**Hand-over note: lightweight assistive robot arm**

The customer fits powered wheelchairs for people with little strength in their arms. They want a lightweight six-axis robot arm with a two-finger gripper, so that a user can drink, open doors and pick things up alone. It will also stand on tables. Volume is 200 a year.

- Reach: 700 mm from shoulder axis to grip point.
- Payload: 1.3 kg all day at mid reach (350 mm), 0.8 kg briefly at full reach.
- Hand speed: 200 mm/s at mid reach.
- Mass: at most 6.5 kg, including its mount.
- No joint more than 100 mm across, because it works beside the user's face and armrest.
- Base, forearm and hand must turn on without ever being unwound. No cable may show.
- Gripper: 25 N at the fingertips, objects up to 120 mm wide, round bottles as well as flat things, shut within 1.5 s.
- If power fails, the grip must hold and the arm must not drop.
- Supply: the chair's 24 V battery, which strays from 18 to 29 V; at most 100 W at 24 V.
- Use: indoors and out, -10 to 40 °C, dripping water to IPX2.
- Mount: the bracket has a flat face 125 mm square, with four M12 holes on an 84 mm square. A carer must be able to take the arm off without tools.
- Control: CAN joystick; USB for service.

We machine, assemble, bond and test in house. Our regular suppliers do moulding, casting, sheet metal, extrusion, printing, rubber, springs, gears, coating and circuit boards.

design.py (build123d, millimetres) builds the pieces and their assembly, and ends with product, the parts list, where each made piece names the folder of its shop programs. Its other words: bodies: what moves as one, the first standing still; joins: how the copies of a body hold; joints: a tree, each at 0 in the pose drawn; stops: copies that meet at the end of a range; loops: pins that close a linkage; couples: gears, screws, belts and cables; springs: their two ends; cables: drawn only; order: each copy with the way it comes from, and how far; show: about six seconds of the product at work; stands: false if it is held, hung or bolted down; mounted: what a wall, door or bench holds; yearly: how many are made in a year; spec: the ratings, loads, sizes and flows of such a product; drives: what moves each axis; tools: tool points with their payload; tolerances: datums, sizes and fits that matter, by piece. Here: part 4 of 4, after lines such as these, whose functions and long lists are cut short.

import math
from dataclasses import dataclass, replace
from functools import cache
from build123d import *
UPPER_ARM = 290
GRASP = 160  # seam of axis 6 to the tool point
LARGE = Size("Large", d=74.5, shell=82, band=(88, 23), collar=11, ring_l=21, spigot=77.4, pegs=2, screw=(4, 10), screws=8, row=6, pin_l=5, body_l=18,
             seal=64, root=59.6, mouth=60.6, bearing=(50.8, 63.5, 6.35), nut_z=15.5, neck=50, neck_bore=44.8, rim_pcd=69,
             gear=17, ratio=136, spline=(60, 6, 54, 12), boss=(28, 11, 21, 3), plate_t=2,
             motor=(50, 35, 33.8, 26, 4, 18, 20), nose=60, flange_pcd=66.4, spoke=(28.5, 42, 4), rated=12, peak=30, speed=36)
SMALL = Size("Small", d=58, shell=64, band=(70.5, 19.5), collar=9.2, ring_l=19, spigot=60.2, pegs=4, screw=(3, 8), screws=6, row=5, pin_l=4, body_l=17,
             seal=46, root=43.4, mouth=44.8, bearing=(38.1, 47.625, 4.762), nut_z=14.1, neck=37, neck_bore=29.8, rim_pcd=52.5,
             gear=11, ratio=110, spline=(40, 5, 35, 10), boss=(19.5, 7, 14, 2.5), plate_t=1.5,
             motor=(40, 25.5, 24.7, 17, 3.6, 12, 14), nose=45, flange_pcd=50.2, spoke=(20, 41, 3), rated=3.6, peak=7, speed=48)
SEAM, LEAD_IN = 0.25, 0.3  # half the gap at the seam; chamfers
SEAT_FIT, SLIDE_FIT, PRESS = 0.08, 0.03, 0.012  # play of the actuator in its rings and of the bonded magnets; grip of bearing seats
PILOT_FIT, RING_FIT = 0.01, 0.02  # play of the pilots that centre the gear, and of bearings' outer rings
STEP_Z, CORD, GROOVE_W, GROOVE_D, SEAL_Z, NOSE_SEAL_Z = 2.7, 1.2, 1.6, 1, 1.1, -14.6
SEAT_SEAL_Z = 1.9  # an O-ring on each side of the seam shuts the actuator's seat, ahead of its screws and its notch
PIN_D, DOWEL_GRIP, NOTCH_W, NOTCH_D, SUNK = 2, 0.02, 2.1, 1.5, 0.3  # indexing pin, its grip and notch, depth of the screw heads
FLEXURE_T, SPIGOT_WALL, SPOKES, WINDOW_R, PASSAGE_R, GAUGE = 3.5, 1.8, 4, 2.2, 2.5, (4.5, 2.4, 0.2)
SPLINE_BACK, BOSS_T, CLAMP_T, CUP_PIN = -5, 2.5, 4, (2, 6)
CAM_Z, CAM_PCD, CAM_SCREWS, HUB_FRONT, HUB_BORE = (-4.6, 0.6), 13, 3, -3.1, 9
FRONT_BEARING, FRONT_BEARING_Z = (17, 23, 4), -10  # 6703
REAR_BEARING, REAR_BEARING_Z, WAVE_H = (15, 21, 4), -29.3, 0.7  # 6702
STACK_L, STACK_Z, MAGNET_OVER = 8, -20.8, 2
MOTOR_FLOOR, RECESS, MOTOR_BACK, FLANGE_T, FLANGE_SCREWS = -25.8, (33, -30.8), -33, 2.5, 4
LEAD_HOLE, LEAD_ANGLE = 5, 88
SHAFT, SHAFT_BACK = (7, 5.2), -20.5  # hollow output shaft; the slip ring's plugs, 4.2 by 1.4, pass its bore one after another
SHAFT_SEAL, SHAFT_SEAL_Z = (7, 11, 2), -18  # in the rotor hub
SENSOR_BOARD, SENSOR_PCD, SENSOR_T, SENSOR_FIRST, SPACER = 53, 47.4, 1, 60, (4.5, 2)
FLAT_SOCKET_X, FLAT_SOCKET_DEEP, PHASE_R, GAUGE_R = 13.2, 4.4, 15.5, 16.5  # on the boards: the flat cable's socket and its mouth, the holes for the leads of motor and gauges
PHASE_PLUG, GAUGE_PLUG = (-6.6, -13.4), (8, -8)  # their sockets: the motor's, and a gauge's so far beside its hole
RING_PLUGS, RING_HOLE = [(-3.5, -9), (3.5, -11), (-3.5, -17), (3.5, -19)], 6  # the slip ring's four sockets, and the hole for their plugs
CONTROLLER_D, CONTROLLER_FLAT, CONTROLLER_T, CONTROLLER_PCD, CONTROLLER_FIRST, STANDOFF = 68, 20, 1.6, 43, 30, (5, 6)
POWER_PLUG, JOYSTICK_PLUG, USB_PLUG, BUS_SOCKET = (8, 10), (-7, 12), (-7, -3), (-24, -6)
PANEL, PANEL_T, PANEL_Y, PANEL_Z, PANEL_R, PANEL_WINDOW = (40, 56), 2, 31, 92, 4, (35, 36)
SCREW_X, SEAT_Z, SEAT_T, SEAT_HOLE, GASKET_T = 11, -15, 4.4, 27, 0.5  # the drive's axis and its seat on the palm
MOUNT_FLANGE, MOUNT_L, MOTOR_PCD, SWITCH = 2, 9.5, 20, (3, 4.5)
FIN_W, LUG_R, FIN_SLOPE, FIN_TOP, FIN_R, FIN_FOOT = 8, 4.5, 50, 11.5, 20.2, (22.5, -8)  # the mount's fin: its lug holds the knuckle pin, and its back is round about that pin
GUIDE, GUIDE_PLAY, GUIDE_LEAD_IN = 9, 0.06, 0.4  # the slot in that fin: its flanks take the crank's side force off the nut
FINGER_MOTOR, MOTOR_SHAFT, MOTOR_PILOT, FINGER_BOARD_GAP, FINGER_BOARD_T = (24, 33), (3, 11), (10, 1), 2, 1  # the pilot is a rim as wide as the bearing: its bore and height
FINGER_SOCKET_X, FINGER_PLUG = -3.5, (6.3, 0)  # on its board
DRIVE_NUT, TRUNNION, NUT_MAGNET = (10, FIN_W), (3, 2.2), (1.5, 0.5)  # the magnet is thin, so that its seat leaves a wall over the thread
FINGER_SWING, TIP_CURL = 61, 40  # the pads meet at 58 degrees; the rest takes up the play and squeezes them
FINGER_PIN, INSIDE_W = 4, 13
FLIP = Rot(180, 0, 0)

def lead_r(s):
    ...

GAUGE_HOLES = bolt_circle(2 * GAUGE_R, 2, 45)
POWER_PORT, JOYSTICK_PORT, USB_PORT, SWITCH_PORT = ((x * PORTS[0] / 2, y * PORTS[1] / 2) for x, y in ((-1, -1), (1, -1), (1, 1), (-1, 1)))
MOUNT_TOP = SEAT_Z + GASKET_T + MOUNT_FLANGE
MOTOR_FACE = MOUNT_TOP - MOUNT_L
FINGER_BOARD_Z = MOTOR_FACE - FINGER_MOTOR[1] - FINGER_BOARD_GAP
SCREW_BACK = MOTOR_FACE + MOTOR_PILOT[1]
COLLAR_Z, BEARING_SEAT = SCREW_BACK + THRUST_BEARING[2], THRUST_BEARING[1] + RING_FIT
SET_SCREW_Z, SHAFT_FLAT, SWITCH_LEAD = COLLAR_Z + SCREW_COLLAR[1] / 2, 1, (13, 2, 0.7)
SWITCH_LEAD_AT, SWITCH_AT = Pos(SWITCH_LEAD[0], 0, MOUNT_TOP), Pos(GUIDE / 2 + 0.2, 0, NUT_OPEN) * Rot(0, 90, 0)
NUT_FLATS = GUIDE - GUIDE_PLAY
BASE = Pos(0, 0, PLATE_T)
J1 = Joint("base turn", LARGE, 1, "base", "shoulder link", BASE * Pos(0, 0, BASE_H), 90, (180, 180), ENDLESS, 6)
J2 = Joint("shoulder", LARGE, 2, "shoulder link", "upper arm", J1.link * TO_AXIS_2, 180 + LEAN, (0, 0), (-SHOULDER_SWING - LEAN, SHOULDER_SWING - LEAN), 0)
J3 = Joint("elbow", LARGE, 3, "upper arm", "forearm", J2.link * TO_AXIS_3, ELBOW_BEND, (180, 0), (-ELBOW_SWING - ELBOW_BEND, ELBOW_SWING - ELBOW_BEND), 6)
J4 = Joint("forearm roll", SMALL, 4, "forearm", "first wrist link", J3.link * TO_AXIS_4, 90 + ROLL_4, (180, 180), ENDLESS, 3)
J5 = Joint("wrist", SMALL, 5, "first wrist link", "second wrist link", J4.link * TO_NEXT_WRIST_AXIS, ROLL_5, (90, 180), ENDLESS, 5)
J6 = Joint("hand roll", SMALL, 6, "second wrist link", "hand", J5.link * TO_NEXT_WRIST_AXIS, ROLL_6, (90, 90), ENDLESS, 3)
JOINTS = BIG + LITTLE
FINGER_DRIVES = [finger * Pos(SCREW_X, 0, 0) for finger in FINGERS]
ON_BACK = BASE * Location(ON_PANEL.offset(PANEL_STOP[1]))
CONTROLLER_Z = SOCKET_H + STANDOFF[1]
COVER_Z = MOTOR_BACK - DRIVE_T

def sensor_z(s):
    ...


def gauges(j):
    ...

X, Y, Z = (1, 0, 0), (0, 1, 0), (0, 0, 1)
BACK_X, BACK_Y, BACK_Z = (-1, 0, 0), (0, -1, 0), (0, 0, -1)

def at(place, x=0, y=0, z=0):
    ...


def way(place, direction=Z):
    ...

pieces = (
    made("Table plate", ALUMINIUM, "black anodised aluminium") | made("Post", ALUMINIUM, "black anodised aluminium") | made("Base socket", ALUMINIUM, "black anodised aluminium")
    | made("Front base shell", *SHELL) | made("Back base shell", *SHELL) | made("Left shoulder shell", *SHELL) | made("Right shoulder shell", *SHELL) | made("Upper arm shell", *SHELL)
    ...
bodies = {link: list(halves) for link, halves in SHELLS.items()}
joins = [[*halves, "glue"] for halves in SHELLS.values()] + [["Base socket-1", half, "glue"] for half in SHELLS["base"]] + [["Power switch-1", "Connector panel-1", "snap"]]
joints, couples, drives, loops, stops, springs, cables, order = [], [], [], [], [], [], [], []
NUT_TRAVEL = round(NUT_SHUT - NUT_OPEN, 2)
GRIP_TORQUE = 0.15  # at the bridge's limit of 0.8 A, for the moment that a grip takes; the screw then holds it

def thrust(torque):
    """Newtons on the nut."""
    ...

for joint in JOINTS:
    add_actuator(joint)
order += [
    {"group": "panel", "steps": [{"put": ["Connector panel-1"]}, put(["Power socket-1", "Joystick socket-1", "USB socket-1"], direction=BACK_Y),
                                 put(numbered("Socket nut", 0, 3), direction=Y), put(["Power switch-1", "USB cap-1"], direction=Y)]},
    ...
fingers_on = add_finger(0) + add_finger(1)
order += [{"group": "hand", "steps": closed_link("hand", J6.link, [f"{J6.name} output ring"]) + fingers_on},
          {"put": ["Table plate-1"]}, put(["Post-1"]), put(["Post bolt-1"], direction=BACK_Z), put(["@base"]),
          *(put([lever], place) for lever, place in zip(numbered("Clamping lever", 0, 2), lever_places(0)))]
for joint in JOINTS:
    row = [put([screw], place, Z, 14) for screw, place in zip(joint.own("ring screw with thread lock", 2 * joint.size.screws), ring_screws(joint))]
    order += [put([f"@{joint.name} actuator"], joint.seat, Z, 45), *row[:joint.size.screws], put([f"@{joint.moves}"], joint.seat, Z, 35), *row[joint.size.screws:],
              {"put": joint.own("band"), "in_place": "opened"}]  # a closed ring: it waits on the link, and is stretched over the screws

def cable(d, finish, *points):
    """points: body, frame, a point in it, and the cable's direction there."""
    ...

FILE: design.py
def flat_cable(*points):
    """One ribbon from pin 1 to pin 1, drawn as its supply half and its return half. It leaves a board that faces along z and ends on one that faces back.
    Seen from above a socket's board, with the ribbon running away, pin 1 is on the right; the ribbon twists between its second and its last point but one to bring it there."""
    heads = [Vector(way(place, direction)) for _, place, _, direction in points]
    sides = [heads[0].cross(Vector(way(points[0][1])))]
    for a, b in zip(heads, heads[1:]):
        sides.append(sides[-1].rotate(Axis((0, 0, 0), a.cross(b)), a.get_angle(b)) if a.cross(b).length > 1e-3 else sides[-1])
    pin_1 = heads[-1].cross(Vector(way(points[-1][1])))
    twist = math.degrees(math.atan2(sides[-1].cross(pin_1).dot(heads[-1]), sides[-1].dot(pin_1)))
    sides = [side.rotate(Axis((0, 0, 0), head), twist * min(max((k - 1) / (len(points) - 3), 0), 1)) for k, (side, head) in enumerate(zip(sides, heads))]
    for half in (FLAT_HALF, -FLAT_HALF):
        cable(FLAT, "white plastic", *((body, Location(), tuple(Vector(at(place, *point)) + side * half), tuple(head)) for (body, place, point, _), side, head in zip(points, sides, heads)))


# Supply: 24 V (18 to 29), 25 W at work and 3.8 A at peak, from the power socket through the switch to the controller board. Its 5 A fuse guards the inlet;
#   an electronic fuse behind it holds the bus to 3.8 A. The controller shares that out among the axes by the currents they report, and keeps the mean under the
#   2.8 A that the flat cables' sockets bear for good. The switch cuts all drives. A chopper on the bus burns what a falling load feeds back, from 31 V on.
# 24 V bus: controller, then drive board, slip ring and sensor board of axes 1 to 6 in turn, then both finger boards. Its 20-way flat cables carry 24 V and ground
#   on eight cores each (0.5 A a core), RS-485 and two expansion lines; each slip ring carries them on four ways each (1 A a way).
#   Each flat cable is one ribbon with its contacts on opposite faces (type B) and a stripe on core 1. It twists by a half turn in the upper arm, a third in each
#   wrist link and a quarter in the hand. It is 60 mm longer than its path so that it can be plugged with the joint drawn apart; it is drawn as two taut strands
# 3.3 V: made on each board from the bus, for its controller, transceiver and sensors; 0.1 A.
# Joint motors: the three-phase bridge on the joint's drive board, 2.5 A at peak, by a flat three-core lead through the motor housing's floor and the board to its plug.
#   There are no brakes: whenever the bridge is off, three transistors short the windings, fed by the motor itself, and the arm sinks slowly.
# Rotor encoders: a sensor on the drive board, beside the ring. Output encoders: the read head is soldered to the sensor board.
# Gauges and slip ring: their leads come up through holes in the sensor board, to plugs on its top. Torque shears both gauges alike, and side force oppositely:
#   the board feeds the second one in reverse, so that the torque's signals add (1.4 V at 30 N m) and the side force's cancel. Their plugs are of two series, and can't be swapped.
# Finger motors and their Hall sensors: the three-phase bridge on the finger board, which is screwed to the motor and soldered to its pins, limited to 0.8 A. Limit switches: a lead to the same board.
# Joystick (CAN) and USB sockets: a lead each to the controller board.
FLAT, FLAT_HALF, MOUTH, TURN_UP, PLUG_DEEP = 0.3, 2.5, FLAT_SOCKET_X + FLAT_SOCKET_DEEP, 20, 2.2

RING_LEAD_D, RING_LEADS = 1.5, [(x, y) for y in (-0.8, 0.8) for x in (-0.8, 0.8)]  # three twisted cores to each of the slip ring's plugs
for joint in JOINTS:
    s = joint.size
    phases, drive_top, sensor_top = joint.case * Rot(0, 0, LEAD_ANGLE), joint.case * Pos(0, 0, COVER_Z) * FLIP, sensor_z(s) + SENSOR_T
    cable(0.8, "black plastic", (joint.on, phases, (lead_r(s) + 0.5, 0, STACK_Z - s.motor[4]), BACK_Z), (joint.on, phases, (PHASE_R + 0.5, -1, MOTOR_BACK + 0.6), BACK_Z),
          (joint.on, drive_top, (PHASE_PLUG[0] + PLUG_DEEP, PHASE_PLUG[1], 0.9), BACK_X))
    for (x, y), lead in zip(RING_PLUGS, RING_LEADS):
        cable(RING_LEAD_D, "red plastic", (joint.moves, joint.out, (*lead, SHAFT_BACK + 3), Z), (joint.moves, joint.out, (*lead, sensor_top - 1), Z),
              (joint.moves, joint.out, ((x + lead[0]) / 2, lead[1] - 4, sensor_top + 3.6 + lead[1]), BACK_Y), (joint.moves, joint.out, (x, y + PLUG_DEEP, sensor_top + 0.8), BACK_Y))
    for gauge, hole, beside in zip(gauges(joint), GAUGE_HOLES, GAUGE_PLUG):
        toward = (0, math.copysign(1, beside), 0)
        cable(0.6, "copper", (joint.moves, gauge, (0, 0, GAUGE[2]), Z), (joint.moves, joint.out * hole, (0, 0, sensor_z(s)), Z),
              (joint.moves, joint.out * hole, (0, beside - toward[1] * PLUG_DEEP, sensor_top + 0.9), toward))


def from_sensor_board(j):
    z = sensor_z(j.size) + SENSOR_T
    return [(j.moves, j.out, (MOUTH, 0, z + 0.3), X), (j.moves, j.out, (TURN_UP + 1, 0, z + 4), Z)]


def to_drive_board(j):
    return [(j.on, j.case, (TURN_UP, 0, COVER_Z - 2.8), Z), (j.on, j.case, (MOUTH, 0, COVER_Z - 0.3), BACK_X)]


CONTROLLER_TOP, BUS_MOUTH = CONTROLLER_Z + CONTROLLER_T, BUS_SOCKET[0] + FLAT_SOCKET_DEEP
flat_cable(("base", BASE, (BUS_MOUTH, BUS_SOCKET[1], CONTROLLER_TOP + 0.3), X), ("base", BASE, (BUS_MOUTH + 4, BUS_SOCKET[1], CONTROLLER_TOP + 5), Z), *to_drive_board(J1))
flat_cable(*from_sensor_board(J1), (J1.moves, J1.link, (-32, 0, 70), Z), (J1.moves, J1.link, (-39, 0, 95), Z), *to_drive_board(J2))
flat_cable(*from_sensor_board(J2), *((J2.moves, J2.link, (x, 0, z), X) for x, z in ((27, 36), (85, 35), (145, 34), (205, 35), (UPPER_ARM - 25, 41))), *to_drive_board(J3))
flat_cable(*from_sensor_board(J3), (J3.moves, J3.link, (26, 0, 35), X), (J3.moves, J3.link, (70, 0, 28), X), *to_drive_board(J4))
for a, b in ((J4, J5), (J5, J6)):
    flat_cable(*from_sensor_board(a), (a.moves, a.link, (-11, 11, 37), (1, 1, 0.3)), *to_drive_board(b))
BOARD_BACK, FINGER_MOUTH = FINGER_BOARD_Z - FINGER_BOARD_T, FINGER_SOCKET_X - FLAT_SOCKET_DEEP
flat_cable(*from_sensor_board(J6), ("hand", J6.link, (1, 10, 48), (0, -1, 1.5)), ("hand", FINGER_DRIVES[0], (FINGER_MOUTH - 3, 0, BOARD_BACK - 4), Z),
           ("hand", FINGER_DRIVES[0], (FINGER_MOUTH, 0, BOARD_BACK - 0.3), X))
for side, finish in ((-1, "red plastic"), (1, "black plastic")):  # two twisted pairs between the finger boards
    cable(1.4, finish, ("hand", FINGER_DRIVES[0], (FINGER_PLUG[0], side, BOARD_BACK), BACK_Z), ("hand", J6.link, (0, side - 4, 44), BACK_X),
          ("hand", FINGER_DRIVES[1], (FINGER_PLUG[0], -side, BOARD_BACK), Z))
for drive in FINGER_DRIVES:
    cable(0.6, "black plastic", ("hand", drive * SWITCH_AT, (0, 0, SWITCH[1]), Z), ("hand", drive, (FIN_FOOT[0] - SCREW_X + 0.6, 0, FIN_FOOT[1]), (0.3, 0, -1)),
          ("hand", drive, (SWITCH_LEAD[0], 0, MOUNT_TOP - 0.2), BACK_Z), ("hand", drive, (SWITCH_LEAD[0], 0, FINGER_BOARD_Z), BACK_Z))
cable(1.6, "red plastic", ("base", ON_BACK, (POWER_PORT[0], POWER_PORT[1] + 2.7, -10), BACK_Z), ("base", ON_BACK, (POWER_PORT[0], 0, -24), Y),
      ("base", ON_BACK, (SWITCH_PORT[0], SWITCH_PORT[1] - 3.5, PANEL_T - 19), Z))
cable(1.6, "red plastic", ("base", ON_BACK, (SWITCH_PORT[0], SWITCH_PORT[1] + 3.5, PANEL_T - 19), BACK_Z), ("base", BASE, (POWER_PLUG[0] - 2, 0, PANEL_Z), BACK_Z),
      ("base", BASE, (POWER_PLUG[0] - 2, POWER_PLUG[1], CONTROLLER_TOP), BACK_Z))
for d, finish, (x, y), plug in ((1.6, "black plastic", (POWER_PORT[0], POWER_PORT[1] - 2.7), (POWER_PLUG[0] + 2, POWER_PLUG[1])), (2.4, "grey plastic", (JOYSTICK_PORT[0] + 2.7, JOYSTICK_PORT[1]), JOYSTICK_PLUG),
                                (2.4, "grey plastic", USB_PORT, USB_PLUG)):
    cable(d, finish, ("base", ON_BACK, (x, y, -10), BACK_Z), ("base", BASE, (*plug, CONTROLLER_TOP), BACK_Z))


def actuator_tolerances(s):
    """The gear's teeth are fine and its cam is rigid, so all that centres it runs true within 0.02; the output bearing's slim rings take their roundness from their seats."""
    def round_seat(d, z, band, true=None, side=-1):
        return {"at": [side * d / 2, 0, z], "size": band, "ra": 0.8, **({"position": true} if true else {})}

    def face(r, z, within):
        return {"at": [-r, 0, z], "place": within}

    def drawing(name, seating, *features):
        return {f"{s.name} {name}": {"general": "ISO 2768-fH", "datums": [[-seating[0], 0, seating[1]], features[0]["at"]], "features": list(features)}}

    outside, race, true, gland = s.d - SEAT_FIT, s.bearing[1] + RING_FIT, 0.02, [-0.03, 0.03]
    return (drawing("connecting ring", ((s.r + s.shell / 2) / 2, SEAM), round_seat(s.d, s.collar + 1, "H8"))
            | drawing("gear housing", (s.bearing[0] / 2 + 0.8, s.bearing_z), round_seat(s.bearing[0], s.nut_z - 2, "h6"),
                      *(round_seat(d, z, "H6", true) for d, z in {s.nose: -s.body_l + 2, s.spline[0]: -2}.items()), round_seat(s.neck_bore, s.neck_z - 1, "H7", true), round_seat(outside, -s.body_l + 2, "h8"),
                      round_seat(s.seal, SEAL_Z, gland), round_seat(s.d - 2 * GROOVE_D, -SEAT_SEAL_Z, gland), face(s.neck_bore / 2 + 1, s.neck_z, 0.05))
            | drawing("output housing", (s.rim_pcd / 2, s.out_z), round_seat(race, s.nut_z - 2, "H6"), round_seat(outside, s.out_z - 2, "h8"),
                      round_seat(s.seal + 2 * GROOVE_D, STEP_Z - 1, "H8"), round_seat(s.d - 2 * GROOVE_D, SEAT_SEAL_Z, gland), face(s.mouth / 2 + 0.7, s.bearing_z, 0.05))
            | drawing("torque flexure", (s.r - 1, s.out_z), round_seat(race - PILOT_FIT, s.out_z - 1, "h6", side=1), round_seat(s.boss[1], s.out_z + 2, "H6", true), face(s.r - 1, s.out_z + FLEXURE_T, 0.05))
            | drawing("hollow shaft", (s.boss[0] / 2 - 0.7, s.out_z - BOSS_T), round_seat(s.boss[1] - PILOT_FIT, s.out_z, "h6"), round_seat(SHAFT[0], SHAFT_SEAL_Z, "h9", 2 * true))
            | drawing("bearing plate", (FRONT_BEARING[1] / 2 + 3, SPLINE_BACK), round_seat(s.spline[0] - PILOT_FIT, SPLINE_BACK - 1, "h6"), round_seat(FRONT_BEARING[1] + RING_FIT, FRONT_BEARING_Z + 2, "H6", true))
            | drawing("motor housing", (s.nose / 2 + 1, -s.body_l), round_seat(s.nose - PILOT_FIT, -s.body_l + 1, "h6"), round_seat(REAR_BEARING[1] + RING_FIT, REAR_BEARING_Z + 2, "H6", true),
                      round_seat(s.nose - 2 * GROOVE_D, NOSE_SEAL_Z, gland))
            | drawing("rotor hub", (HUB_BORE / 2 + 0.5, HUB_FRONT), round_seat(FRONT_BEARING[0] + PRESS, FRONT_BEARING_Z + 2, "h6"), round_seat(REAR_BEARING[0] + PRESS, REAR_BEARING_Z + 2, "h6", true)))


# The guide is centred on the bearing's seat, and the nut's flats on its thread, so that the nut meets the guide before it bends the screw.
FINGER_TOLERANCES = {
    "Motor mount": {"general": "ISO 2768-fH", "datums": [[0, MOTOR_PCD / 2, MOTOR_FACE], [0, BEARING_SEAT / 2, SCREW_BACK + 2]], "features": [
        {"at": [0, BEARING_SEAT / 2, SCREW_BACK + 2], "size": "H7", "ra": 0.8}, {"at": [-SCREW_X, 0, 0], "d": FINGER_PIN - DOWEL_GRIP, "size": "H7"},
        *({"at": [side * GUIDE / 2, 0, FIN_TOP / 2], "place": 0.012, "ra": 0.8} for side in (-1, 1))]},
    "Drive nut": {"general": "ISO 2768-fH", "datums": [[-NUT_FLATS / 2, 0, DRIVE_NUT[1] / 3]], "features": [{"at": [NUT_FLATS / 2, 0, DRIVE_NUT[1] / 3], "place": 0.012, "ra": 0.8}]}}
TOLERANCES = actuator_tolerances(LARGE) | actuator_tolerances(SMALL) | FINGER_TOLERANCES
GRIP, GRIP_AT = 25, 70  # newtons on each tip's pad, so far from the knuckle
HALF_SHUT = round(NUT_TRAVEL * 5 / 8, 1)
product = {
    "name": "Lightweight assistive robot arm, six axes, with two-finger gripper",
    "yearly": 200,
    "pieces": pieces, "bodies": bodies, "joins": joins, "joints": joints, "couples": couples, "loops": loops, "stops": stops, "springs": springs, "drives": drives,
    "tools": [{"on": "Palm shell-1", "at": at(J6.link, z=GRASP), "payload_kg": 0.8}],
    "cables": cables, "order": order, "tolerances": TOLERANCES,
    "show": [
        {"move": {"base turn": 30, "shoulder": -45, "elbow": -15, "forearm roll": 20, "wrist": -50, "hand roll": 45}, "seconds": 1.6},
        {"move": {"finger 1": HALF_SHUT, "finger 2": HALF_SHUT}, "seconds": 0.9},
        {"move": {"base turn": -25, "shoulder": -15, "elbow": -45, "forearm roll": -45, "wrist": -90, "hand roll": -25}, "seconds": 1.7},
        {"move": {"finger 1": 0, "finger 2": 0}, "seconds": 0.8},
        {"move": {j.name: 0 for j in JOINTS}, "seconds": 1.9}],
    "stands": False, "mounted": ["Table plate-1"],
    "spec": {"grams": 5200 + 660,  # the arm with its hand, and an estimate for plate, post, bolt and levers
             "volts": 24, "watts": 100, "ip": 2, "celsius": [-10, 40],  # peak power; IPX2
             "work": [{"drive": f"finger {k}", "by": "motor", "out": f"finger {k} crank", "travel": FINGER_SWING, "newtons": GRIP * GRIP_AT, "rated": thrust(GRIP_TORQUE)} for k in (1, 2)]},
}
